Our gait laboratory is teaching a program to infer knee angle from the pressure under the foot. For that we need a passive lower-limb exoskeleton: two leg units, moved by the wearer, that record both knee angles and the pressure at four points under each foot. All ten signals are read 100 times a second.

Volunteers of different build wear it on a treadmill, on stairs and seated, indoors at 15 to 30 °C. One set must fit them all. Some will crouch by mistake, so the knee's end of travel has to hold.

A later project will drive the knees. Leave a place for a motor at each, with a shaft that turns three times for each turn of the knee.

We build and repair the rigs ourselves, two sets a year, with a small workshop. The foot sensors go into our test shoes, which take a 273 mm foot. One lead carries data and power to a PC's USB port (5 V, 0.5 A).

| Need | Target or limit |
|---|---|
| Knee angle error, at the rig's joint | 1° at most |
| Knee, free travel | 5° past straight to 95° bent |
| Knee, end of travel | holds 60 N m |
| Hip, free travel | 25° back to 90° forward |
| Hip to knee | 450 to 520 mm, in steps of 25 mm or less |
| Girth, mid-thigh | 450 to 580 mm |
| Girth, calf | 250 to 330 mm |
| Width when worn, between treadmill rails | 600 mm at most |
| Mass, complete | 4.2 kg at most |
| Power | about 0.7 W |
| Fingers and clothing | kept out of moving gaps |
| Materials and bought parts | €1,000 a set |

---

**What loads a rig that does no work**

The wearer moves every joint, so in walking the rig carries little more than its own weight. The crouch sizes it: 60 N m into the end of the knee's travel. If I clamp a calf cuff 125 to 225 mm below the knee and take the push at the clamp, near the cuff's upper edge, it is at worst 60/0.125 = 480 N. It acts at the middle of the calf, beside the frame, so it twists the frame as well as bending it.

Bars on both sides of each leg would remove that twist. But with the knees 446 mm apart, the straps of the two thigh cuffs pass within about 10 mm of each other at the top, and an inner bar has nowhere to go. So each leg gets one unit on its outer side. It hangs from a waist belt and leans in 4° to meet the hip.

Two sets a year at €1,000 pay for no moulds and few machined parts. Aluminium plates of the same size would also weigh more than twice as much as plastic. I print the frame and cuffs in PLA, which stays stiff at 30 °C, then bore the bearing seats and ream the locating holes. Printing asks for flat, thick frame pieces with layers along the load, and for cuffs printed upright, so that bending round the leg follows the layers.

**The knee: measuring, gearing and stopping in one disc**

The motor's shaft must turn three times per knee turn. I use a 60-tooth gear on the shank and a 20-tooth pinion on the thigh, module 2.75, 110 mm apart. The teeth are 4.1 mm thick, which prints well. Module 1.5 would be more compact, but its tooth roots would lie at radius 43 mm, exactly where the stop's slot ends. Only 23 teeth are needed for the travel, so the rest of the rim is plain. The pinion sits above the knee, which puts the later motor beside the encoder and not on top of it.

An encoder on the pinion would see three times the angle. But 0.4 mm of backlash at radius 82.5 mm is 0.28° of knee, and 120° of knee travel is a full pinion turn, where an absolute reading starts again. The encoder therefore sits on the knee's own axis. Its Oldham coupling takes up misalignment and lies inside a hollow axle with a 32 mm well. That makes the journals 40 mm and the bearings 6808. The axle is turned from acetal, with both journals cut in one chucking.

For the stop, I could let the shank link strike the housing's rear post. That happens near 117°, with the load on a printed post. Instead an 8 mm steel pin stands in both housing plates and passes through an arc slot in the gear. It stops the knee 10° past straight and at 110°, and a rubber buffer works from 105°. At radius 38.5 mm the pin carries 60/0.0385 = 1,560 N. At full bend the slot's firm end lies under the buffer, nearer the inner plate, which takes about two thirds on 6 mm of depth: 1,030/(8 × 6) = 21 MPa. The calf pushes well inside the two knee bearings, which are 27 mm apart, so it loads the inner one with 480 × 80.5/27 = 1.4 kN. With 1 kN from the pin that is at most about 2.5 kN, against roughly 4 kN static rating.

The plates are 9 mm thick and 20 mm apart. Two 12 mm spigots, 72 mm apart, pass the torque to the thigh bar: 60/0.072 = 830 N each, or 8.6 MPa of shear around the bolt hole. At full bend the calf's push runs almost along the thigh bar, 70 mm from its middle: 450 × 0.070 = 32 N m sideways on 50 × 14 mm, or 19 MPa, plus 7 in the knee's plane.

Below the disc the shank link is 60 × 11 mm. The twist, 480 N × 68 mm = 33 N m, gives about 15 MPa in the plain section and more at its grooves and slots. The tongue inside the disc is only 8 mm thick and could see about 28 at the disc's edge. The calf shell is 9 mm thick for the same push. Beside its flat seat the bending is about 25 N m on a section 95 mm high, or 20 MPa. A 7 mm wall would see 33 MPa, and a 4 mm wall would see 100 and break. The cuff's rear plate is 11 mm thick. At 8 mm I would expect about 45 MPa beside its screw holes, too close to the 50 or so at which printed PLA breaks; at 11 mm it is 45 × (8/11)² = 24 MPa.

**One set for many wearers**

The hip is a free pivot on a 6804 bearing, between a belt disc and a cap. The ends of the cap's rim stop it at 30° back and 100° forward. The link's neck lies behind its middle, so that it clears the rim when the wearer sits.

For thigh length, a clamped slot would be stepless, but its angle would depend on friction. I lap the hip link and the thigh bar, with five rows of reamed holes at 20 mm and two shoulder screws. At the longest setting only one row overlaps, so two dowels 38 mm apart lie between the laps there.

A one-piece thigh cuff would fit one girth. Mine is two shells joined behind by a plate with six columns of holes, about 23 mm apart, and closed in front by hook-and-loop straps. The calf cuff works the same way and slides 100 mm along the shank link.

**Sensors, boards and leads**

Each foot sensor is a bought force-sensing resistor, 18 mm across, for 10 kgf. That is 98 N/254 mm² = 386 kPa, above the 300 kPa or so of a walking heel. They lie on a 3 mm foam insole under a cloth cover.

A microcontroller board of my own isn't worth designing for two sets. I buy an evaluation board with a 12-bit converter and add one small board of dividers and filters, of which the program draws only the bare board and its sockets. Both sit on a carrier at the wearer's back.

Each encoder lead runs through the motor case and holder, up the bar and in a slack loop past the hip, long enough for sitting. The insole leads part at an ankle plug, so the shoes come off separately. Ties take the pull off the plugs. The controller's two header plugs are keyed at different pins and can't be swapped.

**Closing the knee by hand**

The inner plate's bearings are pressed in and locate the shafts. The outer ones are pressed on the shafts and slip into seats 0.01 mm free. Each coupling hub is screwed to its shaft on the open bench. Then gear, pinion and thigh bar go on the inner plate, the outer plate slides on with its encoder, the coupling plugs together, and four M4 bolts close the housing. The motor case, cuffs, hip and belts follow. For service two of the thigh cuff's screws and the motor case come off first, then the outer plate.

**Check against the brief**

- Signals: two knees and eight foot points, met. The rate of 100 a second is to be tested with the finished firmware.
- Angle error: 0.1% of a turn is 0.36°, plus a converter step of 0.09°, so 0.45° at the joint from these two. Converter offset, filters and zeroing add to it: to be tested. A single-axis joint doesn't follow a real knee exactly, and the cuffs shift on flesh; that error is separate.
- Knee travel: 10° past straight to 105° before the buffer, against 5° and 95°, met.
- 60 N m: to be tested. The highest bending stress I expect is about 26 MPa in the thigh bar, and more at its screw holes; the calf cuff's rear plate sees 24 and the calf shell 20. Printed PLA breaks at about 50, but prints vary, so the stop must hold 60 N m on the bench before a volunteer wears the rig. The thigh cuff's four M5 screws cross 10 mm spacers, and I don't know how cuff and belt share the load. That, the bar's holes, the single-row lap and the shank link's weak places must be worked out before the bench test. The rig comes off for kneeling.
- Hip travel: 30° back, 100° forward, against 25° and 90°, met. It has no sideways freedom except what the belt gives.
- Hip to knee: 445 to 525 mm in 20 mm steps, against 450 to 520 in 25, met. The single-row lap is the weakest setting.
- Thigh girth: at the cuff's mid-height, 500 mm with the seam shut and about 590 fully opened. The front gap of about 140 mm lets it close to 450. So 450 to 580 is met by size; comfort is to be tested.
- Calf girth: about 360 mm at its widest, and down to about 215. So 250 to 330 is met by size, but a thin calf touches the stiff shell only along its middle; to be tested.
- Width: 537 mm over the encoders, under 600, met at that knee spacing.
- Mass: a sum piece by piece comes to about 3.75 kg, without the leads, the knee covers and the hip guards, for which 0.45 kg is left. To be weighed with them.
- Power: 0.5 W for the controller plus 5 V × 45 mA = 0.73 W; to be measured. The port gives 2.5 W. One USB lead carries power and data, met.
- Fingers and clothing: missed. Shrouds follow the tooth tips at 0.75 mm near the pinion, and walls close the housing's windows. But teeth lie open behind the straight knee and in front of the bent one, and at full bend 10 mm is left between link and rear post. Before a volunteer wears the rig, a folding cover, clear of the teeth and of the link's swing, must keep fingers and clothing out of the teeth and that gap at every bend. How it folds and where it is fixed are still to be worked out, and the model doesn't have it yet. Nor does it have the guard that the hip needs, where an open slot 10.5 mm high closes between link and cap rim at both stops.
- Motor place: a 1:3 shaft ends in an empty case, and an empty holder stands above it, 31 × 19.5 mm inside. The room is there, but the encoder's lead crosses it and must be moved for a drive. No motor is chosen, so whether one fits is to be tested. The printed teeth aren't rated for a drive.
- Shoes: the insole is about 270 mm long, for a 273 mm foot. Its fit isn't shown; the outline must be checked against the inside of the test shoes.
- Cost: not costed; the parts must be priced against the €1,000 before ordering. Printed PLA, standard bearings, the bought controller, and inner plates and calf shells that serve either leg all help it.

design.py (build123d, millimetres) builds the pieces and their assembly, and ends with product, the parts list, where each made piece names the folder of its shop programs. Its other words: bodies: what moves as one, the first standing still; joins: how the copies of a body hold; joints: a tree, each at 0 in the pose drawn; stops: copies that meet at the end of a range; couples: gears, screws, belts and cables; cables: drawn only; order: each copy with the way it comes from, and how far; show: about six seconds of the product at work; stands: false if it is held, hung or bolted down; mounted: what a wall, door or bench holds; bends: pressed aside as the other moves; in_place: wound, tied or threaded where it sits; yearly: how many are made in a year; spec: the ratings, loads, sizes and flows of such a product; drives: what moves each axis; tolerances: datums, sizes and fits that matter, by piece. Part 1 of 3:

FILE: design.py
"""Lower-limb measuring exoskeleton: two unpowered, printed leg units on a waist belt, with an encoder on each knee and four force sensors under each foot."""
import math

from build123d import *


# A leg unit's pieces are drawn about the knee's centre: x to the rear (of the left leg), y up the thigh, z outward.
LEFT, RIGHT = SIDES = 1, -1
SIDE_NAME = {LEFT: "left", RIGHT: "right"}
KNEE_X, KNEE_Z, SPLAY = 223, 520, 4  # the knees as worn, and each unit's lean toward the waist
BAR_X, HIP_Y = -20, 525  # the thigh bar's line lies ahead of the knee
EDGE, LEAD_IN = 0.6, 0.5  # broken edges; mouths of seats

# Fasteners, by thread
CLEAR = {2.5: 2.9, 3: 3.4, 4: 4.5, 5: 5.5}
PITCH = {2.5: 0.45, 3: 0.5, 4: 0.7, 5: 0.8}
CAP_HEAD = {2.5: 4.5, 3: 5.5, 4: 7}  # ISO 4762
SUNK_HEAD = {3: 6.72, 4: 8.96, 5: 11.2}  # ISO 10642
NUT = {3: (5.5, 2.4), 4: (7, 3.2), 5: (8, 4.7)}  # ISO 4032: across flats, height
LOCK_NUT = {3: (5, 4), 4: (6.4, 5), 5: (7.3, 6.2)}  # ISO 10511: crown, height
INSERT = {3: (4, 4), 4: (5, 6)}  # heat-set: hole, length
WASHER = {3: (3.2, 7, 0.5), 4: (4.3, 9, 0.8)}  # ISO 7089: bore, outside, thickness
NUT_PLAY, HEAD_PLAY = 0.3, 0.8
SCREWS = {"Hip screw": ("sunk", 3, 20), "Housing screw": ("cap", 4, 35), "Encoder screw": ("cap", 2.5, 6), "Case screw": ("cap", 4, 20),
          "Flange screw": ("button", 3, 16), "Cuff screw": ("sunk", 5, 40), "Back screw": ("sunk", 3, 12), "Axle screw": ("sunk", 3, 10), "Link screw": ("sunk", 5, 20),
          "Clamp screw": ("sunk", 5, 30), "Bridge screw": ("sunk", 3, 25), "Calf wing screw": ("sunk", 3, 20), "Strap screw": ("sunk", 4, 16), "Board screw": ("button", 3, 6),
          "Belt screw": ("set", 3, 6), "Post screw": ("button", 4, 40), "Coupling screw": ("set", 3, 4), "Anchor screw": ("button", 3, 6),
          "Thigh tab screw": ("button", 3, 6), "Calf tab screw": ("sunk", 4, 12)}
WASHERS = {"Strap washer": 4, "Housing washer": 4, "Lap washer": 3, "Anchor washer": 3}
NUTS = {"Link nut": 5, "Clamp nut": 5, "Strap nut": 4}
LOCK_NUTS = {"Lap nut": 3, "Housing nut": 4, "Cuff nut": 5, "Back nut": 3, "Bridge nut": 3}
# The link screws, and the screws in inserts, couplings and encoders, are set with thread lock; on PLA an M3 takes 0.25 N m and an M4 0.5 N m
# A lock nut takes that on top of its run-down torque, which is read before it seats; the lap's take 0.2 N m on top, about 0.35 in all
INSERTS = {"Hip insert": 3, "Case insert": 4, "Flange insert": 3, "Axle insert": 3, "Post insert": 3, "Anchor insert": 3}

# Ball bearings: bore, inner ring's outside, outside, width
HIP_BEARING = (20, 23.8, 32, 7)  # 6804
KNEE_BEARING = (40, 44.4, 52, 7)  # 6808
PINION_BEARING = (8, 10.6, 16, 5)  # 688
END_FLOAT, SEAT_PLAY = 0.3, 0.01  # the outer plate's bearings float in H7 seats, so that the housing closes by hand
SEAT_GRIPS, JOURNAL_GRIP, STEEL_GRIP, PIN_GRIP, PINION_GRIP = (0.05, 0.06, 0.04), 0.02, 0.004, 0.03, 0.08  # interference on the diameter
HIP_BORE, KNEE_BORE, PINION_BORE = (bearing[2] - grip for bearing, grip in zip((HIP_BEARING, KNEE_BEARING, PINION_BEARING), SEAT_GRIPS))
HIP_JOURNAL, KNEE_JOURNAL = (bearing[0] + JOURNAL_GRIP for bearing in (HIP_BEARING, KNEE_BEARING))
PINION_JOURNAL = PINION_BEARING[0] + STEEL_GRIP  # k5

# Hip
HIP_D, HEAD_D, HIP_PLAY = 70, 54, 0.5
HIP_FLEXION, HIP_EXTENSION, RIM_SWEEP = 100, 30, 144  # the ends of the cap's rim stop the link, beyond sitting and beyond a long stride
HIP_CAP_T, BELT_DISC_T, HIP_SCREW_R, HIP_SCREW_ANGLES = 4, 6, 31, (30, 90, 150)
CAP_RING_D, CAP_RING_W, CAP_RING_DEPTH, CAP_RING_SWEEP, HORN_END = 51, 1.4, 0.5, 260, -27
HIP_SHOULDER_D, HIP_LIP_D = 23, 28
LOOP_W, LOOP_L, LOOP_H, LOOP_GAP, LOOP_SLOT = 20, 46, 8, 4, 32  # a set screw, flush with the loop, presses 1 mm into the belt

# Hip link and thigh bar, lapped
BAR_W, BAR_T, BAR_OUT = 50, 14, 10
BAR_IN, BAR_MID = BAR_OUT - BAR_T, BAR_OUT - BAR_T / 2
LAP_STEP, LAP_L, LAP_FILLET, HOLE_PITCH, LAP_ROWS = 75, 100, 3, 20, 5
LAP_Y = HIP_Y - LAP_STEP - LAP_L + HOLE_PITCH / 2  # the row that is bolted
BAR_TOP, BAR_REAR, TIE_Y = LAP_Y + HOLE_PITCH / 2, BAR_X + BAR_W / 2, LAP_Y - 6
# Two shoulder screws in reamed holes lock the lap's angle; where more rows overlap, they stand crosswise in the first and the last
LAP_BORE, SHOULDER_D, SHOULDER_L, SHOULDER_THREAD, SHOULDER_HEAD = 4.03, 3.98, 14, (3, 7), (7, 3)
SHOULDER_WASHER = (4.3, 8, 0.5)  # ISO 7092; it keeps the shoulder short of the bar's face, so that the nut clamps the lap
LAP_DOWEL_D, LAP_DOWEL_L, LAP_DOWEL_BORE, LAP_DOWEL_X = 5, 10, 5.03, 19  # laid into blind holes between the laps when only one row overlaps
LAP_HOLES = [(way * HOLE_PITCH / 2, row * HOLE_PITCH) for row in range(LAP_ROWS) for way in (-1, 1)]  # from the bolted row toward the lap's step
LINK_LAP_HOLES, BAR_LAP_HOLES = [(x, LAP_Y - HIP_Y + y) for x, y in LAP_HOLES], [(BAR_X + x, LAP_Y - y) for x, y in LAP_HOLES]
LINK_LAP_DOWELS, BAR_LAP_DOWELS = ([(x + way * LAP_DOWEL_X, y) for way in (-1, 1)] for x, y in ((0, LAP_Y - HIP_Y), (BAR_X, LAP_Y)))
FOOT_H, FOOT_FILLET, HAUNCH_H = 19, 4, 10
TIE_W, TIE_T, TIE_LOCK, TIE_ROOM, HIP_TIE_Y = 2.5, 1, 4.5, 3.5, HIP_Y - LAP_STEP + 5

# Knee gears
MODULE, GEAR_TEETH, PINION_TEETH, PRESSURE_ANGLE, BACKLASH = 2.75, 60, 20, 20, 0.4
CENTRES = MODULE * (GEAR_TEETH + PINION_TEETH) / 2
DISC_D, GEAR_T, SECTOR_FROM, SECTOR_TEETH = 150, 18, -18, 23
KNEE_BEND, TIP_ROOM = 110, 1.5  # the toothed sector ends there, and 7 degrees further the shank link would meet the rear post
TIP_R = MODULE * (GEAR_TEETH / 2 + 1)
KNEE_OVER = 10  # degrees past straight, so that walking never meets the stop
STOP_R, STOP_ANGLE, STOP_D, STOP_L, STOP_SLOT_W, STOP_PLAY = 38.5, 125, 8, 32, 9, 0.2  # the stop pin passes through the gear into both plates
STOP_TORQUE = 60  # N m, of a wearer who crouches into the stop
BUFFER_FROM, BUFFER_SWEEP, BUFFER_W, BUFFER_T = 105, 22, 7, 8  # from that bend on, the pin squeezes a buffer at the slot's end
BUFFER_HEEL, BUFFER_HEEL_SWEEP, BUFFER_Z = 3.5, 7, 0.5  # its heel is keyed and glued in a pocket of the gear, under the outer plate
WEB_HOLE_D, WEB_HOLE_R, WEB_HOLES = 10, 14, 6  # in the pinion

# Knee axle and pinion shaft
AXLE_BODY_D, AXLE_FLANGE_D, AXLE_FLANGE_T, AXLE_SCREW_R, AXLE_END = 43, 64, 4, 27, 1.5
AXLE_SCREW_ANGLES = (45, 135, 215, 325)  # uneven: the axle fits the gear one way only
WELL_D, WELL_FLOOR = 32, -7  # the axle's hollow, in which the coupling lies
DOWEL_D, DOWEL_L, AXLE_STUB_L, DOWEL_GRIP = 6, 16, 24, 0.07  # two fix the shank link in the gear, and a longer one is the axle's stub
SHAFT_D, SHAFT_FLAT, STUB_D, STUB_END, STUB_FLAT, STUB_FLAT_L = 10, 4, 7, 31, 2.5, 10
SPIGOT_D, SPIGOT_H, SPIGOT_PLAY = 8, 2.5, 0.1
FOOT_SPIGOT_D, FOOT_SPIGOT_H = 12, 4  # these two pass the stop's torque to the thigh bar

# Knee housing
GAP, PLATE_T = 20, 9
PLATE_IN, PLATE_OUT = GAP / 2, GAP / 2 + PLATE_T
HOUSING_TOP, NOSE_R, WAIST, CORNER_R = 150, 44, (50, 58), 9
TOP_BOLT, LOW_BOLT = (36, HOUSING_TOP - CORNER_R), (58, 73)
HOUSING_BOLTS = [(way * x, y) for x, y in (TOP_BOLT, LOW_BOLT) for way in (1, -1)]
AXLE_WINDOW_D = 42
KNEE_LIP_D, PINION_LIP_D, RELIEF = 47, 13, 0.6  # behind the bearings
WEB_DEPTH, WEB_RIM, WEB_Y = 6.5, 8, (46, 126)  # the plates' pockets
GUARD_T, GUARD_GAP = 3, 0.5  # walls behind the windows
# From each post a shroud follows the teeth's tips in to the pinion. Its mouth stands square to the rim, so that no gap narrows as the gear turns
SHROUD_R, SHROUD_END, POST_FACE = TIP_R + 0.75, 76, 6
MOUTH_ANGLE = math.degrees(math.atan2(LOW_BOLT[1], LOW_BOLT[0]) - math.asin(POST_FACE / math.hypot(*LOW_BOLT)))
BOSS_BLENDS = (4, 2)  # at its foot and its crown
BOSS_D, BOSS_TOP_D, BOSS_H, BOSS_SEAT, BOSS_FLOOR = 50, 32, 10, 2, 3

# Encoder
ENCODER_D, ENCODER_H, PILOT_D, PILOT_H = 25, 18, 14, 2
ENCODER_SHAFT_D, ENCODER_SHAFT_L, ENCODER_FLAT, ENCODER_FLAT_L, ENCODER_BORE_L = 6, 12, 2.5, 10, 10
ENCODER_SCREW_R, ENCODER_SCREW_ANGLES, ENCODER_THREAD_L = 10, (30, 150, 270), 5
GLAND_D, GLAND_L, GLAND_Z = 5, 6, 12
ENCODER_Z = PLATE_OUT + BOSS_H - BOSS_SEAT
PILOT_BORE = PILOT_D + 0.04  # bored with the knee bearing's seat, so that the shaft runs true

# Oldham coupling: each hub is screwed to its shaft on the open bench, and the two plug together as the outer plate goes on
COUPLING_D, COUPLING_HUB, COUPLING_DISC, COUPLING_FLOAT, TENON_W, TENON_H, TENON_LEAD = 12.7, 5.2, 5, 0.5, 3, 2.2, 0.3
COUPLING_THREAD = SCREWS["Coupling screw"][1]
OUTER_HUB_Z = ENCODER_Z - PILOT_H - ENCODER_SHAFT_L  # each hub's face is flush with the end of its shaft
INNER_HUB_Z = OUTER_HUB_Z - COUPLING_FLOAT - COUPLING_DISC
INNER_SCREW_Z, STUB_FLOOR = INNER_HUB_Z - COUPLING_HUB / 2, INNER_HUB_Z - AXLE_STUB_L

# Motor case and holder, both empty
CASE_OUT, CASE_WALL, CASE_BOSS_D, CASE_CORNER_R = 36, 2, 13, 5
CASE_CORNERS = [(-57, HOUSING_TOP), (-57, 95), (4, 43), (57, 82), (14, HOUSING_TOP)]
CASE_SCREWS = [(4, 141), (45, 85), (4, 55), (-49, 100)]
PANEL_AT, PANEL_W, PANEL_DEPTH = (-4, 104), 25, 0.5  # the sunk square in the case's face
CASE_EAR_H, LEAD_NOTCH, LEAD_NOTCH_TURN, LEAD_NOTCH_W, LEAD_NOTCH_H = 9, (-11, 57), -40, 12, 10
HOLDER_W, HOLDER_TOP, HOLDER_OUT, HOLDER_WALL, HOLDER_BACK, HOLDER_R = 36, 220, 38, 2.5, 6, 4
FLANGE_W, FLANGE_T, FLANGE_OUT, FLANGE_SCREW_X, FLANGE_SCREW_Z, ACCESS_D = 62, 10, 42, 25, 30, 11

# Shank link and its clamp
LINK_W, LINK_T, LINK_END, LINK_BOLT_Y, POCKET_PLAY = 60, 8, -250, -62, 0.3
LINK_OUT = 7  # below the disc the link is thicker, out to there, since the cuff's load twists it
LINK_TOP, LINK_FORK_R, LINK_PIN_R, LINK_PIN_ANGLE = -25, 34.5, 40.5, 35  # the link reaches up beside the axle's flange, and is pinned there
SLOT_X, SLOT_TOP, SLOT_END, MARK_D, MARKS = 10, -125, -225, 7, 6  # the slots end where the cuffs still clear each other behind the bent knee
GROOVE_TOP, GROOVE_DEPTH, GROOVE_HOLE_D = -74, 1, 4  # above that they run on as grooves, with one hole that is too small for the clamp's screws
LINK_NUT_SINK, LINK_RECESS_D, LINK_RECESS_DEPTH = 3, 12, 0.5  # the nuts stand in round recesses of the disc's outer face
CLAMP_Y, CLAMP_W, CLAMP_H, CLAMP_T, CLAMP_LIP, CLAMP_NUT_SINK = -165, 76, 16, 10, 7, 5.2

# Cuffs are drawn about their own upright axis: x outward, angles from there toward the rear (of the left leg).
WALL = 4
THIGH_CONE = (77, 90, 160)  # outside radius below and above, height
THIGH_CUFF_Y, THIGH_CUFF_Z = 60, -107
THIGH_FRONT, THIGH_SEAM, THIGH_MEDIAL, SEAM_GAP = -100, 72, 165, 0.2
SHELL_MIDDLE, WING_MIDDLE = (THIGH_FRONT + THIGH_SEAM) / 2, (THIGH_SEAM + THIGH_MEDIAL) / 2
BACK_PLATE_Z, BACK_ROWS, BACK_PITCH, BACK_COLUMNS = (30, 130), (40, 120), 16, 6
MOUNT_PITCH, MOUNT_Y, MOUNT_PAD_W, MOUNT_HEAD_Z, SPACER_D, SPACER_L = 30, 193, 46, -21, 10, 10
MOUNT_BOLTS = [(BAR_X + i * MOUNT_PITCH / 2, MOUNT_Y + k * MOUNT_PITCH / 2) for i in (-1, 1) for k in (1, -1)]
HOLDER_X = BAR_X - MOUNT_PITCH / 2
HOLDER_SEAT = BAR_OUT + 2.5  # of the nuts in the holder
CALF_CONE = (58, 62, 95)
CALF_CUFF_Z, CALF_PAD_W, CALF_HEAD_Z = -67, 40, -11.5
CALF_WALL, BRIDGE_WALL = 9, 11  # shell and bridge carry the calf's push when the knee is at its stop
CALF_EDGE, CALF_WING = 64, (116, 180)
BRIDGE_Z, BRIDGE_ROWS, BRIDGE_PITCH, BRIDGE_COLUMNS = (16, 79), (26, 69), 18, 5
BRIDGE_ANGLES = [90 + BRIDGE_PITCH * (k - (BRIDGE_COLUMNS - 1) / 2) for k in range(BRIDGE_COLUMNS)]
BACK_ANGLES = [THIGH_SEAM + BACK_PITCH * (k - (BACK_COLUMNS - 1) / 2) for k in range(BACK_COLUMNS)]
BACK_BOLTED = BACK_ANGLES[BACK_COLUMNS // 2 - 1:BACK_COLUMNS // 2 + 1]
BRIDGE_BOLTED = [BRIDGE_ANGLES[0], BRIDGE_ANGLES[-1]]
STRAP_BOLT_ANGLES = (43, 57)

# Hook-and-loop straps: a tab holds the ring; the strap is loop tape, nap outward, and goes round the leg, through the ring and back on itself.
# A length of hook tape is sewn on the same face, so that hook meets loop under the fold: at the free end on the calf, and at the fixed end on the thigh, whose cuff is drawn far in.
TAPE_W, TAPE_T, TAPE_CORNER, FOLD_R, TAPE_LEAD, TAPE_NAP = 25, 1.5, 4, 1.6, 2, 0.2
TAPE_SQUEEZED = TAPE_T / 2
LANDS = {THIGH_CONE: (TAPE_W, 1.5), CALF_CONE: (15, 0)}  # the straps' seats: width, and how far they stand proud
RING_BAR, RING_PITCH, RING_OPENING = 3, 12, 26
# Degrees round the cuff. Every strap and tab is screwed down, on the thigh into blind inserts
THIGH_STRAP = {"cone": THIGH_CONE, "start": -65, "ring": 156, "tab": 110, "back": 70, "fixed hooks": 85, "thread": 3, "screws": [-92], "tab screw": 131}
CALF_STRAP = {"cone": CALF_CONE, "start": -36, "ring": 173, "tab": 137, "back": 60, "thread": 4, "screws": [-angle for angle in STRAP_BOLT_ANGLES], "tab screw": sum(CALF_WING) / 2}
ANCHOR_DEPTH = INSERT[3][1] + 1
TAB_SEAM = 12  # degrees that a tab is sewn to itself

# Belts and back carrier; the carrier and the upper belt are worn only while data are taken
BELT_W, BELT_T, BELT_DEPTH, UPPER_BELT = 30, 3, 250, 150
TAIL_FROM, TAIL_TO, BUCKLE_X, BUCKLE_L, BUCKLE_H, BUCKLE_WIRE, KEEPER_X, KEEPER_W, KEEPER_T = -18, 120, 4, 42, 40, 4, 37, 9, 1.5
TIP_L = 30  # the leather end of a belt's tail
BELT_SEAT = BAR_IN - HIP_PLAY - BELT_DISC_T
BELT_HALF = KNEE_X + BELT_SEAT * math.cos(math.radians(SPLAY)) - HIP_Y * math.sin(math.radians(SPLAY))
BELT_Z = KNEE_Z + HIP_Y * math.cos(math.radians(SPLAY)) + BELT_SEAT * math.sin(math.radians(SPLAY))
CARRIER_W, CARRIER_LOW, CARRIER_HIGH, CARRIER_T, CARRIER_R = 88, -48, 176, 4, 6
CARRIER_LOOP_X, POST_D, POST_H, CARRIER_WINDOW = 17, 8, 12, (36, 60)  # the posts clear the headers' pins under the controller
BELT_TIE_ANGLE, BELT_TIE_ROOM = 18, (7, 4.2)  # ties that take the pull of the leads off the plugs
BELT_SCREWS = [(way * CARRIER_LOOP_X, UPPER_BELT) for way in (-1, 1)]  # set screws that clamp the upper belt

# Boards
PCB_T = 1.6
DIVIDER_SIZE, DIVIDER_Y, DIVIDER_R = (84, 68), -8, 3
DIVIDER_HOLES = [(x, y) for x in (-37, 37) for y in (-29, 29)]
CONTROLLER_SIZE, CONTROLLER_Y = (70, 82.5), 84  # Nucleo-64 outline
CONTROLLER_HOLES = [(-24.13, 13.32), (24.13, 12.05), (8.89, -38.65)]  # Nucleo-64 (MB1136), from the board's middle
HEADER_X, HEADER_Y, HEADER_PITCH, HEADER_ROWS, HEADER_BASE = 30.48, -13.35, 2.54, 19, 2.5  # ST morpho headers CN7 and CN10
HEADER_PIN, HEADER_PIN_L, JUMPER_H, CONTACT_GRIP = 0.64, 6, 14, 0.04
KEY_PINS = {"CN7": 10, "CN10": 18}  # a spare pin is cut off each header and its plug is blanked there: a plug can't be turned, shifted or swapped
USB_SOCKET, USB_PLUG, PC_PLUG = (8, 9, 4), (11, 22, 8), (16, 36, 8)
USB_TONGUE, PC_TONGUE = (6.8, 6, 3), (12, 12, 4.5)  # USB mini-B and A
BOARD_HOLE = 3.2
# JST XH sockets on the divider board: middle, turn, ways
SOCKETS = {"J1": (-22, -27, 0, 3), "J2": (22, -27, 0, 3), "J3": (-35, -4, 90, 5), "J4": (35, -4, 90, 5), "J5": (0, 27, 0, 12)}
XH_PITCH, XH_END, XH_W, XH_H, XH_PLUG_H = 2.5, 2.45, 5.75, 7, 9.8
POSTS = [(x, y + DIVIDER_Y) for x, y in DIVIDER_HOLES] + [(x, y + CONTROLLER_Y) for x, y in CONTROLLER_HOLES]

# Insoles, for a foot of 273
INSOLE_T, FOOT_X, HEEL_Y, TOE_OUT = 3, 180, 60, 8
INSOLE_OUTLINE = [(0, 0), (27, -14), (33, -50), (38, -110), (47, -175), (36, -232), (5, -268), (-22, -268), (-42, -230), (-46, -185), (-30, -120), (-31, -50), (-26, -14)]
SENSOR_D, SENSOR_T, SENSOR_TAIL = 18, 0.5, (7, 36)
SENSORS = [(-23, -192, 0), (25, -178, 0), (-13, -36, 180), (14, -36, 180)]  # place and turn
CHANNEL_W, OUTLET_W, OUTLET_Y, WIRE_D, WIRE_PITCH = 6, 12, -92, 0.8, 1.1  # the wires lie in channels that leave under the outer side of the arch
COVER_T, FLAP_X, FLAP_W, FLAP_R, FLAP_TOP = 1, 40, 28, 3, 120  # the cover's flap rises inside the shoe, past its collar, and carries wires and plug
ANKLE_PLUG, ANKLE_PLUG_Z, PLUG_TIE_Z, TIE_HOLE_D = (26, 15, 7), 103, 94, 3.5
SPLICE, SPLICE_Z = (10, 4, 2), 72
FLAP_OUT = FLAP_X + FLAP_R + COVER_T


def polar(radius, angle):
    return radius * math.cos(math.radians(angle)), radius * math.sin(math.radians(angle))


def level(z, facing=1):
    """The plane at height z; facing -1 looks down, and keeps x."""
    return Plane((0, 0, z), x_dir=(1, 0, 0), z_dir=(0, 0, facing))


def spots(points, z, facing=1):
    """Places for holes and fasteners at height z, whose heads look up or down."""
    return [Pos(x, y, z) * Rot(0 if facing > 0 else 180, 0, 0) for x, y in points]


def sunk_hole(d, depth):
    CounterSinkHole(CLEAR[d] / 2, SUNK_HEAD[d] / 2, depth, counter_sink_angle=90)


def nut_trap(d, depth):
    """A hexagonal pocket that rises from the nut's seat."""
    with BuildSketch() as hexagon:
        RegularPolygon((NUT[d][0] + NUT_PLAY) / 2, 6, major_radius=False)
    with BuildPart() as trap:
        extrude(hexagon.sketch, depth)
    return trap.part


def turned(profile):
    """The solid that (radius, z) points sweep about z."""
    with BuildPart() as body:
        with BuildSketch(Plane.XZ):
            Polygon(*profile, align=None)
        revolve(axis=Axis.Z)
    return body.part


def seat_profile(d, mouth, floor):
    """A bored seat with a lead-in, from the axis at its mouth to the rim of its floor."""
    way = math.copysign(1, floor - mouth)
    return [(0, mouth), (d / 2 + LEAD_IN, mouth), (d / 2, mouth + way * LEAD_IN), (d / 2, floor)]


def flatted(d, flat):
    """A round section with one flat, toward +y."""
    with BuildSketch() as section:
        Circle(d / 2)
        with Locations((0, flat)):
            Rectangle(d, d, align=(Align.CENTER, Align.MIN), mode=Mode.SUBTRACT)
    return section.sketch


def ring_sector(inside, outside, start, sweep):
    """What lies between two radii, from the angle start on."""
    with BuildSketch() as sector:
        with BuildLine():
            inner, outer = (CenterArc((0, 0), radius, start, sweep) for radius in (inside, outside))
            Line(inner @ 0, outer @ 0)
            Line(inner @ 1, outer @ 1)
        make_face()
    return sector.sketch


def strip(start, end, width):
    """A round-ended strip between two points."""
    run = Vector(end) - Vector(start)
    with BuildSketch() as slot:
        with Locations(Vector(start) + run / 2):
            SlotCenterToCenter(run.length, width, rotation=math.degrees(math.atan2(run.Y, run.X)))
    return slot.sketch


def belt_loop():
    """A bridge for the 30 x 3 belt, standing on z = 0; the belt runs along x."""
    with BuildPart() as loop:
        with BuildSketch(Plane.YZ) as arch:
            Rectangle(LOOP_L, LOOP_H, align=(Align.CENTER, Align.MIN))
            chamfer(arch.vertices().group_by(Axis.Y)[-1], LOOP_H / 4)
            Rectangle(LOOP_SLOT, LOOP_GAP, align=(Align.CENTER, Align.MIN), mode=Mode.SUBTRACT)
        extrude(amount=LOOP_W / 2, both=True)
    return loop.part


# ---- Hip, drawn about the hip's axis

HIP_SCREWS = [polar(HIP_SCREW_R, angle) for angle in HIP_SCREW_ANGLES]
CAP_IN, DISC_FACE = BAR_OUT - HIP_CAP_T, BAR_IN - HIP_PLAY
HEAD_OUT = CAP_IN - HIP_PLAY
HIP_BEARING_Z = HEAD_OUT - HIP_BEARING[3]
RIM_START = 90 - RIM_SWEEP / 2


def make_belt_disc():
    with BuildPart() as disc:
        with BuildSketch(level(BELT_SEAT)):
            Circle(HIP_D / 2)
        extrude(amount=BELT_DISC_T)
        chamfer(disc.edges().filter_by(GeomType.CIRCLE), EDGE)
        with Locations(*spots([(0, 0)], BELT_SEAT, -1)):
            add(belt_loop())
        with Locations(*spots([(0, 0)], BELT_SEAT - LOOP_H, -1)):  # a set screw clamps the belt
            Hole(INSERT[3][0] / 2, LOOP_H - LOOP_GAP)
        with Locations(*spots(HIP_SCREWS, DISC_FACE)):
            Hole(INSERT[3][0] / 2, BELT_DISC_T)
    return disc.part


def make_hip_cap():
    journal = HIP_JOURNAL / 2
    with BuildPart() as cap:
        with BuildSketch(level(CAP_IN)):
            Circle(HIP_D / 2)
        extrude(amount=HIP_CAP_T)
        chamfer(cap.edges().sort_by(Axis.Z)[-1], EDGE)
        with BuildSketch(level(DISC_FACE)):  # its ends stop the link
            add(ring_sector(HEAD_D / 2 + HIP_PLAY, HIP_D / 2, RIM_START, RIM_SWEEP))
        extrude(amount=CAP_IN - DISC_FACE)
        add(turned([(0, CAP_IN), (HIP_SHOULDER_D / 2, CAP_IN), (HIP_SHOULDER_D / 2, HEAD_OUT), (journal, HEAD_OUT),
                    (journal, DISC_FACE + LEAD_IN), (journal - LEAD_IN, DISC_FACE), (0, DISC_FACE)]))  # journal
        with BuildSketch(level(BAR_OUT)):
            with BuildLine():
                ring = CenterArc((0, 0), CAP_RING_D / 2, 90 - CAP_RING_SWEEP / 2, CAP_RING_SWEEP)
            SlotArc(ring, CAP_RING_W)
        extrude(amount=-CAP_RING_DEPTH, mode=Mode.SUBTRACT)
        with Locations(*spots(HIP_SCREWS, BAR_OUT)):
            sunk_hole(3, BAR_OUT - DISC_FACE)
    return cap.part


def make_hip_link(side):
    with BuildPart() as link:
        with BuildSketch(level(BAR_IN)) as outline:
            Circle(HIP_D / 2)
            Rectangle(BAR_W, LAP_STEP + LAP_L, align=(Align.CENTER, Align.MAX))
            fillet(outline.vertices().group_by(Axis.Y)[0], 2)
            # The way of the cap's rim round the head leaves a neck behind the link's middle
            add(ring_sector(HEAD_D / 2, HIP_D / 2 + HIP_PLAY, RIM_START - HIP_EXTENSION, HIP_EXTENSION + RIM_SWEEP + HIP_FLEXION), mode=Mode.SUBTRACT)
            with Locations((-BAR_W / 2, HORN_END)):
                Rectangle(BAR_W / 5, BAR_W / 10, align=(Align.CENTER, Align.MIN), mode=Mode.SUBTRACT)
        extrude(amount=BAR_T)
        with BuildSketch(level(HEAD_OUT)):  # room for the cap
            Circle(HIP_D / 2 + HIP_PLAY)
            Rectangle(HIP_D, -2 * HORN_END)
        extrude(amount=BAR_T, mode=Mode.SUBTRACT)
        with BuildSketch(level(BAR_MID)):  # half lap
            with Locations((0, LAP_FILLET - LAP_STEP)):
                Rectangle(BAR_W, LAP_L + LAP_FILLET, align=(Align.CENTER, Align.MAX))
        extrude(amount=BAR_T, mode=Mode.SUBTRACT)
        fillet(link.edges().filter_by(Axis.X).sort_by_distance((0, LAP_FILLET - LAP_STEP, BAR_MID))[0], LAP_FILLET)
        add(turned(seat_profile(HIP_BORE, HEAD_OUT, HIP_BEARING_Z) + [(HIP_LIP_D / 2, HIP_BEARING_Z), (HIP_LIP_D / 2, BAR_IN), (0, BAR_IN)]), mode=Mode.SUBTRACT)
        with Locations(*spots(LINK_LAP_HOLES, BAR_MID)):
            Hole(LAP_BORE / 2, BAR_T)
        with Locations(*spots(LINK_LAP_DOWELS, BAR_MID)):
            Hole(LAP_DOWEL_BORE / 2, LAP_DOWEL_L / 2 + LEAD_IN)
        if side == RIGHT:
            mirror(about=Plane.YZ, mode=Mode.REPLACE)
    return link.part


def make_left_hip_link():
    return make_hip_link(LEFT)


def make_right_hip_link():
    return make_hip_link(RIGHT)


# ---- Thigh bar and knee housing

def housing_outline():
    with BuildSketch() as outline:
        with BuildLine():
            Polyline(*[HOUSING_BOLTS[k] for k in (0, 1, 3, 2)], close=True)
        make_face()
        offset(amount=CORNER_R)
        reach = math.hypot(*WAIST)
        touch = polar(NOSE_R, math.degrees(math.atan2(WAIST[1], WAIST[0]) - math.acos(NOSE_R / reach)))
        shoulder = (LOW_BOLT[0], LOW_BOLT[1] - CORNER_R)
        with BuildLine():
            Polyline(touch, WAIST, shoulder, (-shoulder[0], shoulder[1]), (-WAIST[0], WAIST[1]), (-touch[0], touch[1]))
            ThreePointArc((-touch[0], touch[1]), (0, -NOSE_R), touch)
        make_face()
    return outline.sketch


def make_thigh_bar(side):
    with BuildPart() as bar:
        with BuildSketch(level(BAR_IN)) as blade:
            with Locations((BAR_X, TOP_BOLT[1])):
                Rectangle(BAR_W, BAR_TOP - TOP_BOLT[1], align=(Align.CENTER, Align.MIN))
            fillet(blade.vertices().group_by(Axis.Y)[-1], 2)
            # A haunch carries the foot over the pinion
            Polygon((BAR_REAR, TOP_BOLT[1]), TOP_BOLT, (TOP_BOLT[0], HOUSING_TOP), (BAR_REAR, HOUSING_TOP + HAUNCH_H), align=None)
        extrude(amount=BAR_T)
        with BuildSketch(level(-PLATE_IN)) as sole:  # the foot closes the housing's top
            add(housing_outline())
            with Locations((0, HOUSING_TOP)):
                Rectangle(DISC_D, FOOT_H, align=(Align.CENTER, Align.MAX), mode=Mode.INTERSECT)
            fillet(sole.vertices().group_by(Axis.Y)[0], 3)
        extrude(amount=GAP)
        with Locations((0, CENTRES, 0)):
            Cylinder(MODULE * (PINION_TEETH / 2 + 1) + TIP_ROOM, GAP, mode=Mode.SUBTRACT)
        fillet(bar.edges().filter_by(Axis.Z).sort_by_distance((BAR_REAR, HOUSING_TOP + HAUNCH_H, BAR_MID))[0], FOOT_FILLET)
        with BuildSketch(level(BAR_MID)):  # half lap
            with Locations((BAR_X, BAR_TOP)):
                Rectangle(BAR_W, LAP_L + LAP_FILLET, align=(Align.CENTER, Align.MAX))
        extrude(amount=-BAR_T, mode=Mode.SUBTRACT)
        fillet(bar.edges().filter_by(Axis.X).sort_by_distance((BAR_X, BAR_TOP - LAP_L - LAP_FILLET, BAR_MID))[0], LAP_FILLET)
        with Locations(*spots(BAR_LAP_HOLES, BAR_MID)):
            Hole(LAP_BORE / 2, BAR_T)
        with Locations(*spots(BAR_LAP_DOWELS, BAR_MID)):
            Hole(LAP_DOWEL_BORE / 2, LAP_DOWEL_L / 2 + LEAD_IN)
        with Locations(*spots(MOUNT_BOLTS, BAR_OUT)):
            Hole(CLEAR[5] / 2, BAR_T)
        with Locations(*spots(HOUSING_BOLTS[:2], BAR_OUT)):
            Hole(CLEAR[4] / 2, GAP)
        with Locations(*spots(HOUSING_BOLTS[:2], -PLATE_IN)):  # recesses for the inner plate's spigots
            Hole((FOOT_SPIGOT_D + SPIGOT_PLAY) / 2, FOOT_SPIGOT_H + LEAD_IN)
        if side == RIGHT:
            mirror(about=Plane.YZ, mode=Mode.REPLACE)
        add(bar.part, rotation=(0, 0, -90), mode=Mode.REPLACE)  # its length lies along x
    return bar.part


def make_left_thigh_bar():
    return make_thigh_bar(LEFT)


def make_right_thigh_bar():
    return make_thigh_bar(RIGHT)


KNEE_SEAT, PINION_SEAT = PLATE_IN + KNEE_BEARING[3], PLATE_IN + PINION_BEARING[3]
HOUSING_NUT_Z, HOUSING_HEAD_Z = -PLATE_OUT + LOCK_NUT[4][1], PLATE_OUT - 4
HOUSING_WASHER_Z = HOUSING_HEAD_Z - WASHER[4][2]
STOP_DEPTH, STOP_AT = (STOP_L - GAP) / 2, polar(STOP_R, STOP_ANGLE)
STOP_HOLES = [(side * STOP_AT[0], STOP_AT[1]) for side in SIDES]  # the inner plate serves either leg; the pin stands in its front hole


def spigot(d, height):
    return turned([(0, 0), (d / 2, 0), (d / 2, height - LEAD_IN), (d / 2 - LEAD_IN, height), (0, height)])


def make_inner_plate():
    with BuildPart() as plate:
        with BuildSketch(level(-PLATE_OUT)):
            add(housing_outline())
        extrude(amount=PLATE_T)
        chamfer(plate.edges().group_by(Axis.Z)[0], EDGE)
        with BuildSketch(level(-PLATE_IN)):  # pocket
            add(housing_outline())
            offset(amount=-WEB_RIM)
            with Locations((0, sum(WEB_Y) / 2)):
                Rectangle(DISC_D, WEB_Y[1] - WEB_Y[0], mode=Mode.INTERSECT)
            with Locations((0, CENTRES + WEB_RIM)):
                SlotCenterToCenter(2 * WEB_RIM, PINION_BEARING[2] + 2 * WEB_RIM, rotation=90, mode=Mode.SUBTRACT)
            with Locations(*HOUSING_BOLTS[2:]):
                Circle(CORNER_R + WEB_RIM / 2, mode=Mode.SUBTRACT)
        extrude(amount=-WEB_DEPTH, mode=Mode.SUBTRACT)
        with BuildSketch(level(-PLATE_IN)):  # posts under the windows
            with Locations(*HOUSING_BOLTS[2:]):
                Circle(CORNER_R - EDGE)
            add(ring_sector(SHROUD_R + EDGE, CENTRES, MOUTH_ANGLE, 180 - 2 * MOUTH_ANGLE), mode=Mode.INTERSECT)
        extrude(amount=GAP)
        with BuildSketch(level(-PLATE_IN - WEB_DEPTH)):  # shrouds
            for start in (MOUTH_ANGLE, 180 - SHROUD_END):
                add(ring_sector(SHROUD_R, SHROUD_R + GUARD_T, start, SHROUD_END - MOUTH_ANGLE))
        extrude(amount=WEB_DEPTH + GAP - GUARD_GAP)
        with BuildSketch(level(-PLATE_IN - WEB_DEPTH)):  # guards, from the posts up to the thigh bar's foot
            for top, low in zip(HOUSING_BOLTS[:2], HOUSING_BOLTS[2:]):
                add(strip(low, top, GUARD_T))
            with Locations((0, HOUSING_TOP - FOOT_H - GUARD_GAP)):
                Rectangle(DISC_D, FOOT_H, align=(Align.CENTER, Align.MIN), mode=Mode.SUBTRACT)
        extrude(amount=WEB_DEPTH + GAP - GUARD_GAP)
        with Locations(*spots(HOUSING_BOLTS[:2], -PLATE_IN)):  # for the thigh bar
            add(spigot(FOOT_SPIGOT_D, FOOT_SPIGOT_H))
        with Locations(*spots(HOUSING_BOLTS[2:], PLATE_IN)):  # for the outer plate
            add(spigot(SPIGOT_D, SPIGOT_H))
        add(turned(seat_profile(KNEE_BORE, -PLATE_IN, -KNEE_SEAT) + [(KNEE_LIP_D / 2, -KNEE_SEAT), (KNEE_LIP_D / 2, -KNEE_SEAT - RELIEF),
                   (AXLE_WINDOW_D / 2, -KNEE_SEAT - RELIEF), (AXLE_WINDOW_D / 2, -PLATE_OUT), (0, -PLATE_OUT)]), mode=Mode.SUBTRACT)
        with Locations((0, CENTRES, 0)):  # open behind, as the knee's seat is: a sleeve backs the inner ring while the shaft is pressed in
            add(turned(seat_profile(PINION_BORE, -PLATE_IN, -PINION_SEAT) + [(PINION_LIP_D / 2, -PINION_SEAT), (PINION_LIP_D / 2, -PLATE_OUT), (0, -PLATE_OUT)]), mode=Mode.SUBTRACT)
        with Locations(*spots(STOP_HOLES, -PLATE_IN)):
            Hole((STOP_D - PIN_GRIP) / 2, STOP_DEPTH)
        with Locations(*spots(HOUSING_BOLTS, 0)):
            Hole(CLEAR[4] / 2, PLATE_OUT)
        with Locations(*spots(HOUSING_BOLTS, HOUSING_NUT_Z, -1)):
            add(nut_trap(4, PLATE_T), mode=Mode.SUBTRACT)
    return plate.part


ENCODER_SCREWS = [polar(ENCODER_SCREW_R, angle) for angle in ENCODER_SCREW_ANGLES]
BOSS_CEILING = ENCODER_Z - BOSS_FLOOR
KNEE_FLOAT_BORE, PINION_FLOAT_BORE = (bearing[2] + SEAT_PLAY for bearing in (KNEE_BEARING, PINION_BEARING))


def across(radius, z):
    """A place on the y axis at height z, looking outward."""
    return Pos(0, radius, z) * Rot(-90, 0, 0)


def make_outer_plate(side):
    floor, top = KNEE_SEAT + END_FLOAT, PLATE_OUT + BOSS_H
    with BuildPart() as plate:
        with BuildSketch(level(PLATE_IN)):
            add(housing_outline())
        extrude(amount=PLATE_T)
        chamfer(plate.edges().group_by(Axis.Z)[-1], 2 * EDGE)
        with BuildSketch(level(PLATE_OUT)):  # pocket under the motor case
            add(offset(housing_outline(), -WEB_RIM, mode=Mode.PRIVATE))
            add(offset(Polygon(*CASE_CORNERS, align=None, mode=Mode.PRIVATE), -WEB_RIM / 2, mode=Mode.PRIVATE), mode=Mode.INTERSECT)
            with Locations(*CASE_SCREWS, *HOUSING_BOLTS):
                Circle(WEB_RIM, mode=Mode.SUBTRACT)
            with Locations((0, CENTRES)):  # the pinion bearing's boss, and a rib from it to the rim
                Circle((PINION_BEARING[2] + WEB_RIM) / 2, mode=Mode.SUBTRACT)
                Rectangle(WEB_RIM / 2, HOUSING_TOP - CENTRES, align=(Align.CENTER, Align.MIN), mode=Mode.SUBTRACT)
        extrude(amount=-WEB_DEPTH, mode=Mode.SUBTRACT)
        with Locations((0, 0, PLATE_OUT)):  # the encoder's boss
            Cone(BOSS_D / 2, BOSS_TOP_D / 2, BOSS_H, align=(Align.CENTER, Align.CENTER, Align.MIN))
        for point, blend in zip(((BOSS_D / 2, 0, PLATE_OUT), (BOSS_TOP_D / 2, 0, top)), BOSS_BLENDS):
            fillet(plate.edges().filter_by(GeomType.CIRCLE).sort_by(lambda edge: edge.distance_to(point))[0], blend)
        add(turned(seat_profile(KNEE_FLOAT_BORE, PLATE_IN, floor) + [(KNEE_LIP_D / 2, floor), (KNEE_LIP_D / 2 - BOSS_CEILING + floor, BOSS_CEILING),
                   (PILOT_BORE / 2, BOSS_CEILING), (PILOT_BORE / 2, ENCODER_Z), (ENCODER_D / 2 + 0.3, ENCODER_Z), (ENCODER_D / 2 + 0.3, top), (0, top)]), mode=Mode.SUBTRACT)
        with Locations(*spots(ENCODER_SCREWS, ENCODER_Z)):
            Hole(CLEAR[2.5] / 2, BOSS_FLOOR)
        with Locations((0, CENTRES, 0)):
            add(turned(seat_profile(PINION_FLOAT_BORE, PLATE_IN, PINION_SEAT + END_FLOAT) + [(PINION_LIP_D / 2, PINION_SEAT + END_FLOAT), (PINION_LIP_D / 2, PLATE_OUT),
                       (0, PLATE_OUT)]), mode=Mode.SUBTRACT)
        with Locations(*spots(HOUSING_BOLTS[:2], PLATE_OUT)):
            CounterBoreHole(CLEAR[4] / 2, (WASHER[4][1] + HEAD_PLAY) / 2, PLATE_OUT - HOUSING_WASHER_Z, PLATE_T)
        with Locations(*spots(HOUSING_BOLTS[2:], PLATE_IN, -1)):  # over the spigots, the washers lie on the plate's face
            CounterBoreHole(CLEAR[4] / 2, (SPIGOT_D + SPIGOT_PLAY) / 2, SPIGOT_H + LEAD_IN, PLATE_T)
        with Locations((*STOP_AT, PLATE_IN)):
            Hole((STOP_D + STOP_PLAY) / 2, STOP_DEPTH + LEAD_IN)
        with Locations(*spots(CASE_SCREWS, PLATE_OUT)):
            Hole(INSERT[4][0] / 2, PLATE_T)
        if side == RIGHT:
            mirror(about=Plane.YZ, mode=Mode.REPLACE)
    return plate.part


def make_left_outer_plate():
    return make_outer_plate(LEFT)


def make_right_outer_plate():
    return make_outer_plate(RIGHT)


CASE_HEAD_Z = CASE_OUT - 4
FLANGE_SCREWS = [Pos(way * FLANGE_SCREW_X, HOUSING_TOP, FLANGE_SCREW_Z) * Rot(-90, 0, 0) for way in (-1, 1)]  # from the holder's middle
LEAD_Z = PLATE_OUT + LEAD_NOTCH_H / 2


def make_motor_case(side):
    depth = CASE_OUT - PLATE_OUT
    with BuildPart() as case:
        with BuildSketch(level(PLATE_OUT)) as outline:
            Polygon(*CASE_CORNERS, align=None)
            fillet(outline.vertices().sort_by(Axis.Y)[:3] + [outline.vertices().sort_by_distance((*CASE_CORNERS[-1], 0))[0]], CASE_CORNER_R)
        extrude(amount=depth)
        chamfer(case.edges().group_by(Axis.Z)[-1], EDGE)
        with BuildSketch(level(CASE_OUT)):
            with Locations(PANEL_AT):
                Rectangle(PANEL_W, PANEL_W)
        extrude(amount=-PANEL_DEPTH, mode=Mode.SUBTRACT)
        with BuildSketch(level(PLATE_OUT)):  # room for a later drive
            Polygon(*CASE_CORNERS, align=None)
            offset(amount=-CASE_WALL)
            with Locations(*CASE_SCREWS):
                Circle(CASE_BOSS_D / 2 + 1, mode=Mode.SUBTRACT)
        extrude(amount=depth - CASE_WALL, mode=Mode.SUBTRACT)
        with BuildSketch(level(PLATE_OUT)):  # the rail that takes the holder's flange
            with Locations((HOLDER_X, HOUSING_TOP)):
                Rectangle(FLANGE_W, CASE_EAR_H, align=(Align.CENTER, Align.MAX))
        extrude(amount=depth)
        with BuildSketch(level(PLATE_OUT)):  # ways for the encoder's lead
            with Locations(Pos(*LEAD_NOTCH) * Rot(0, 0, LEAD_NOTCH_TURN), Pos(HOLDER_X, HOUSING_TOP - CASE_EAR_H / 2)):
                Rectangle(LEAD_NOTCH_W, LEAD_NOTCH_W)
        extrude(amount=LEAD_NOTCH_H, mode=Mode.SUBTRACT)
        with Locations(*spots(CASE_SCREWS, CASE_OUT)):
            CounterBoreHole(CLEAR[4] / 2, (CAP_HEAD[4] + HEAD_PLAY) / 2, CASE_OUT - CASE_HEAD_Z, depth)
        with Locations(*[Pos(HOLDER_X, 0, 0) * place for place in FLANGE_SCREWS]):
            Hole(INSERT[3][0] / 2, CASE_EAR_H - 2)
        if side == RIGHT:
            mirror(about=Plane.YZ, mode=Mode.REPLACE)
    return case.part


def make_left_motor_case():
    return make_motor_case(LEFT)


def make_right_motor_case():
    return make_motor_case(RIGHT)


HOLDER_BOLTS = [(0, y) for x, y in MOUNT_BOLTS[:2]]


def make_motor_holder():
    upright = Plane((0, HOUSING_TOP, BAR_OUT), x_dir=(-1, 0, 0), z_dir=(0, 1, 0))
    depth = HOLDER_OUT - BAR_OUT
    with BuildPart() as holder:
        with BuildSketch(upright) as flange:
            Rectangle(FLANGE_W, FLANGE_OUT - BAR_OUT, align=(Align.CENTER, Align.MIN))
            fillet(flange.vertices().group_by(Axis.Y)[-1], HOLDER_R)
        extrude(amount=FLANGE_T)
        with BuildSketch(upright) as tube:
            Rectangle(HOLDER_W, depth, align=(Align.CENTER, Align.MIN))
            fillet(tube.vertices().group_by(Axis.Y)[-1], HOLDER_R)
        extrude(amount=HOLDER_TOP - HOUSING_TOP)
        with BuildSketch(upright):
            with Locations((0, HOLDER_BACK)):
                RectangleRounded(HOLDER_W - 2 * HOLDER_WALL, depth - HOLDER_BACK - HOLDER_WALL, HOLDER_R, align=(Align.CENTER, Align.MIN))
        extrude(amount=HOLDER_TOP - HOUSING_TOP, mode=Mode.SUBTRACT)
        with Locations(*spots(HOLDER_BOLTS, HOLDER_OUT)):
            CounterBoreHole(CLEAR[5] / 2, ACCESS_D / 2, HOLDER_WALL + 1, depth)
        with Locations(*[place * Rot(0, 0, 30) for place in spots(HOLDER_BOLTS, HOLDER_SEAT)]):
            add(nut_trap(5, HOLDER_BACK), mode=Mode.SUBTRACT)
        with Locations(*FLANGE_SCREWS):
            Hole(CLEAR[3] / 2, FLANGE_T)
    return holder.part


# ---- Gears, axle and shank link

def tooth(count):
    """One involute tooth of a wheel with that many, along +x."""
    pitch, angle = MODULE * count / 2, math.radians(PRESSURE_ANGLE)
    base, root, tip = pitch * math.cos(angle), pitch - 1.25 * MODULE, pitch + MODULE
    start = max(base, root)

    def flank(radius):
        roll = math.acos(min(base / radius, 1))
        return polar(radius, math.degrees((math.pi * MODULE - BACKLASH) / (4 * pitch) + math.tan(angle) - angle - math.tan(roll) + roll))

    upper = [flank(start + (tip - start) * k / 5) for k in range(6)]
    lower = [(x, -y) for x, y in upper]
    with BuildSketch() as one:
        with BuildLine():
            Spline(*upper)
            Line(upper[-1], lower[-1])
            Spline(*lower)
            Polyline(lower[0], (root - MODULE / 2, lower[0][1]), (root - MODULE / 2, upper[0][1]), upper[0])
        make_face()
    return one.sketch


AXLE_SCREWS = [polar(AXLE_SCREW_R, angle) for angle in AXLE_SCREW_ANGLES]
LINK_BOLTS = [(way * SLOT_X, LINK_BOLT_Y) for way in (-1, 1)]
LINK_PINS = [polar(LINK_PIN_R, way * LINK_PIN_ANGLE - 90) for way in (-1, 1)]
FLANGE_SEAT, LINK_NUT_Z = -GEAR_T / 2 + AXLE_FLANGE_T, GEAR_T / 2 - LINK_NUT_SINK


def buffer_outline(width):
    heel = STOP_ANGLE - BUFFER_FROM - math.degrees(math.asin(STOP_D / 2 / STOP_R)) - BUFFER_SWEEP
    with BuildSketch() as outline:
        add(ring_sector(STOP_R - width / 2, STOP_R + width / 2, heel, BUFFER_SWEEP))
        add(ring_sector(STOP_R - BUFFER_W / 2 - BUFFER_HEEL, STOP_R + STOP_SLOT_W / 2, heel, BUFFER_HEEL_SWEEP))
    return outline.sketch

def make_stop_buffer():
    with BuildPart() as buffer:
        with BuildSketch():
            add(buffer_outline(BUFFER_W))
        extrude(amount=BUFFER_T / 2, both=True)
    return buffer.part


def make_knee_gear(side):
    step, root = 360 / GEAR_TEETH, MODULE * (GEAR_TEETH / 2 - 1.25)
    first, last = SECTOR_FROM - step / 2, SECTOR_FROM + step * (SECTOR_TEETH - 1)
    slack = math.degrees((STOP_SLOT_W - STOP_D) / 2 / STOP_R)
    with BuildPart() as gear:
        Cylinder(DISC_D / 2, GEAR_T)
        chamfer(gear.edges().filter_by(GeomType.CIRCLE), 2 * EDGE)
        with BuildSketch() as sector:
            with BuildLine():
                rim = CenterArc((0, 0), root, first, last - first)
                Polyline(rim @ 1, (0, 0), rim @ 0)
            make_face()
            with PolarLocations(0, SECTOR_TEETH, SECTOR_FROM, step * SECTOR_TEETH):
                add(tooth(GEAR_TEETH))
            # After the last tooth, a smooth land at the tips' height fills the front shroud out to its mouth while the knee is straight
            add(ring_sector(DISC_D / 2 - MODULE, TIP_R, last, 180 - MOUTH_ANGLE - last))
            fillet(sector.vertices().sort_by_distance((*polar(TIP_R, 180 - MOUTH_ANGLE), 0))[0], 2 * EDGE)
        extrude(amount=GEAR_T / 2, both=True)
        with Locations(*spots([(0, 0)], -GEAR_T / 2, -1)):  # the axle's seat
            CounterBoreHole(AXLE_BODY_D / 2 + 0.15, AXLE_FLANGE_D / 2 + 0.4, AXLE_FLANGE_T, GEAR_T)
        with Locations(*spots(AXLE_SCREWS, FLANGE_SEAT, -1)):
            Hole(INSERT[3][0] / 2, 2 * INSERT[3][1])
        with BuildSketch(level(-GEAR_T / 2)):  # the stop pin's slot
            with BuildLine():
                track = CenterArc((0, 0), STOP_R, STOP_ANGLE - KNEE_BEND + slack, KNEE_BEND + KNEE_OVER - 2 * slack)
            SlotArc(track, STOP_SLOT_W)
        extrude(amount=GEAR_T, mode=Mode.SUBTRACT)
        with BuildSketch(level(BUFFER_Z)):  # the buffer's pocket leaves it room to bulge, and the slot's end below it as the firm stop
            add(buffer_outline(STOP_SLOT_W))
        extrude(amount=GEAR_T, mode=Mode.SUBTRACT)
        with BuildSketch():  # the link's pocket
            with Locations((0, LINK_TOP + POCKET_PLAY)):
                Rectangle(LINK_W + 2 * POCKET_PLAY, DISC_D / 2, align=(Align.CENTER, Align.MAX))
            Circle(LINK_FORK_R - POCKET_PLAY, mode=Mode.SUBTRACT)
        extrude(amount=(LINK_T + POCKET_PLAY) / 2, both=True, mode=Mode.SUBTRACT)
        with Locations(*spots(LINK_PINS, 0)):  # the dowels lie under the plates
            Hole((DOWEL_D - PIN_GRIP) / 2, GEAR_T)
        with Locations(*spots(LINK_BOLTS, -GEAR_T / 2, -1)):
            sunk_hole(5, GEAR_T)
        with Locations(*spots(LINK_BOLTS, GEAR_T / 2)):
            Hole(LINK_RECESS_D / 2, LINK_RECESS_DEPTH)
        with Locations(*spots(LINK_BOLTS, LINK_NUT_Z)):
            add(nut_trap(5, GEAR_T), mode=Mode.SUBTRACT)
        if side == RIGHT:
            mirror(about=Plane.YZ, mode=Mode.REPLACE)
    return gear.part


def make_left_knee_gear():
    return make_knee_gear(LEFT)


def make_right_knee_gear():
    return make_knee_gear(RIGHT)


def make_pinion():
    with BuildPart() as pinion:
        with BuildSketch():
            Circle(MODULE * (PINION_TEETH / 2 - 1.25))
            with PolarLocations(0, PINION_TEETH, 180 / PINION_TEETH):
                add(tooth(PINION_TEETH))
            add(flatted(SHAFT_D - PINION_GRIP, SHAFT_FLAT), mode=Mode.SUBTRACT)
            with PolarLocations(WEB_HOLE_R, WEB_HOLES):
                Circle(WEB_HOLE_D / 2, mode=Mode.SUBTRACT)
        extrude(amount=GEAR_T / 2, both=True)
    return pinion.part


AXLE_TOP = KNEE_SEAT
AXLE_BOTTOM = -KNEE_SEAT - AXLE_END
# (radius, z) from the flange toward each end
AXLE_OUTER_END = [(AXLE_FLANGE_D / 2, FLANGE_SEAT), (AXLE_BODY_D / 2, FLANGE_SEAT), (AXLE_BODY_D / 2, PLATE_IN - LEAD_IN), (AXLE_BODY_D / 2 - LEAD_IN, PLATE_IN), (KNEE_JOURNAL / 2, PLATE_IN),
                  (KNEE_JOURNAL / 2, AXLE_TOP - LEAD_IN), (KNEE_JOURNAL / 2 - LEAD_IN, AXLE_TOP)]
AXLE_INNER_END = [(AXLE_FLANGE_D / 2, -GEAR_T / 2), (AXLE_BODY_D / 2, -GEAR_T / 2), (AXLE_BODY_D / 2, -PLATE_IN), (KNEE_JOURNAL / 2, -PLATE_IN),
                  (KNEE_JOURNAL / 2, AXLE_BOTTOM + LEAD_IN), (KNEE_JOURNAL / 2 - LEAD_IN, AXLE_BOTTOM)]


def make_knee_axle():
    with BuildPart() as axle:
        with BuildSketch(Plane.XZ):
            Polygon((0, AXLE_BOTTOM), *AXLE_INNER_END[::-1], *AXLE_OUTER_END, (0, AXLE_TOP), align=None)
        revolve(axis=Axis.Z)
        with Locations((0, 0, AXLE_TOP)):  # the coupling's well, and the seat of the steel stub
            CounterBoreHole((DOWEL_D - DOWEL_GRIP) / 2, WELL_D / 2, AXLE_TOP - WELL_FLOOR, AXLE_TOP - STUB_FLOOR)
        with Locations(Rot(0, 0, -90) * across(AXLE_BODY_D / 2, INNER_SCREW_Z)):  # the driver's way to the inner hub's screw, which also clocks the coupling
            Hole(CLEAR[COUPLING_THREAD] / 2, AXLE_BODY_D / 4)
        with Locations(*spots(AXLE_SCREWS, -GEAR_T / 2, -1)):
            sunk_hole(3, AXLE_FLANGE_T)
    return axle.part


JOURNAL_R = PINION_JOURNAL / 2
SHAFT_OUTER_END = [(SHAFT_D / 2, PLATE_IN - LEAD_IN / 2), (SHAFT_D / 2 - LEAD_IN / 2, PLATE_IN), (JOURNAL_R, PLATE_IN), (JOURNAL_R, PINION_SEAT),
                   (STUB_D / 2, PINION_SEAT + LEAD_IN), (STUB_D / 2, STUB_END - LEAD_IN), (STUB_D / 2 - LEAD_IN, STUB_END)]
SHAFT_INNER_END = [(SHAFT_D / 2, -PLATE_IN), (JOURNAL_R, -PLATE_IN), (JOURNAL_R, -PINION_SEAT + LEAD_IN), (JOURNAL_R - LEAD_IN, -PINION_SEAT)]


def make_pinion_shaft():
    with BuildPart() as shaft:
        with BuildSketch(Plane.XZ):
            Polygon((0, -PINION_SEAT), *SHAFT_INNER_END[::-1], *SHAFT_OUTER_END, (0, STUB_END), align=None)
        revolve(axis=Axis.Z)
        with Locations((0, SHAFT_FLAT, -GEAR_T / 2), (0, STUB_FLAT, STUB_END - STUB_FLAT_L)):  # flats for the pinion and for a later motor
            Box(SHAFT_D, SHAFT_D, STUB_END + GEAR_T, align=(Align.CENTER, Align.MIN, Align.MIN), mode=Mode.SUBTRACT)
    return shaft.part


def make_shank_link():
    with BuildPart() as link:
        with BuildSketch(level(-LINK_T / 2)) as outline:
            with Locations((0, LINK_TOP)):
                Rectangle(LINK_W, LINK_TOP - LINK_END, align=(Align.CENTER, Align.MAX))
            fillet(outline.vertices(), 2)
            Circle(LINK_FORK_R, mode=Mode.SUBTRACT)
            with Locations((0, (SLOT_TOP + SLOT_END) / 2)), GridLocations(2 * SLOT_X, 0, 2, 1):
                SlotCenterToCenter(SLOT_TOP - SLOT_END, CLEAR[5], rotation=90, mode=Mode.SUBTRACT)
            with Locations((0, (SLOT_TOP + SLOT_END) / 2)), GridLocations(2 * SLOT_X, HOLE_PITCH, 2, MARKS):
                Circle(MARK_D / 2, mode=Mode.SUBTRACT)
            with Locations((0, SLOT_TOP + HOLE_PITCH)), GridLocations(2 * SLOT_X, 0, 2, 1):
                Circle(GROOVE_HOLE_D / 2, mode=Mode.SUBTRACT)
        extrude(amount=LINK_T / 2 + LINK_OUT)
        with BuildSketch(level(LINK_T / 2)):  # the tongue that enters the disc
            Circle(DISC_D / 2 + POCKET_PLAY)
        extrude(amount=LINK_OUT, mode=Mode.SUBTRACT)
        for face in (-LINK_T / 2, LINK_OUT):
            with BuildSketch(level(face)):
                with Locations((0, (GROOVE_TOP + SLOT_TOP) / 2)), GridLocations(2 * SLOT_X, 0, 2, 1):
                    SlotCenterToCenter(GROOVE_TOP - SLOT_TOP, CLEAR[5], rotation=90)
            extrude(amount=GROOVE_DEPTH, both=True, mode=Mode.SUBTRACT)
        with Locations(*spots(LINK_PINS, 0)):
            Hole((DOWEL_D - PIN_GRIP) / 2, LINK_T)
        with Locations(*spots(LINK_BOLTS, 0)):
            Hole(CLEAR[5] / 2, LINK_T)
    return link.part


CLAMP_BOLTS = [(way * SLOT_X, 0) for way in (-1, 1)]
CLAMP_NUT_Z = LINK_OUT + CLAMP_T - CLAMP_NUT_SINK


def make_calf_clamp():
    with BuildPart() as clamp:
        with BuildSketch(Plane.XZ) as section:
            with Locations((0, LINK_OUT - CLAMP_LIP)):
                Rectangle(CLAMP_W, CLAMP_T + CLAMP_LIP, align=(Align.CENTER, Align.MIN))
            fillet(section.vertices().group_by(Axis.Y)[-1], CLAMP_T / 2)
            Rectangle(LINK_W + 2 * POCKET_PLAY, 2 * LINK_OUT, mode=Mode.SUBTRACT)
        extrude(amount=CLAMP_H / 2, both=True)
        with Locations(*spots(CLAMP_BOLTS, CLAMP_NUT_Z)):
            Hole(CLEAR[5] / 2, CLAMP_T)
            add(nut_trap(5, CLAMP_T), mode=Mode.SUBTRACT)
    return clamp.part


# ---- Cuffs

def cone_radius(cone, z):
    below, above, height = cone
    return below + (above - below) * z / height


def on_cone(cone, angle, z, out=0):
    """A place on a cuff's outside, or that far out from it, looking outward."""
    below, above, height = cone
    return Rot(0, 0, angle) * Pos(cone_radius(cone, z), 0, z) * Rot(0, 90 + math.degrees(math.atan2(above - below, height)), 0) * Pos(0, 0, out)


def panel(cone, start, end, heights=None, out=0, thick=WALL):
    """A wall between two angles, whose outside lies that far out from the cuff's."""
    low, high = heights or (0, cone[2])
    slant = math.hypot(cone[1] - cone[0], cone[2]) / cone[2]
    with BuildPart() as wall:
        with BuildSketch(Plane.XZ.rotated((0, 0, start))) as section:
            Polygon(*[(cone_radius(cone, z) + slant * (out - inward), z) for z, inward in ((low, thick), (low, 0), (high, 0), (high, thick))], align=None)
            chamfer(section.vertices().group_by(Axis.Y)[0].sort_by(Axis.X)[:1] + section.vertices().group_by(Axis.Y)[-1].sort_by(Axis.X)[:1], EDGE)
        revolve(axis=Axis.Z, revolution_arc=end - start)
    return wall.part


def strap_level(cone, row):
    """The middle of the upper (0) or lower (1) strap."""
    return (cone[2] - TAPE_W / 2, TAPE_W / 2)[row]
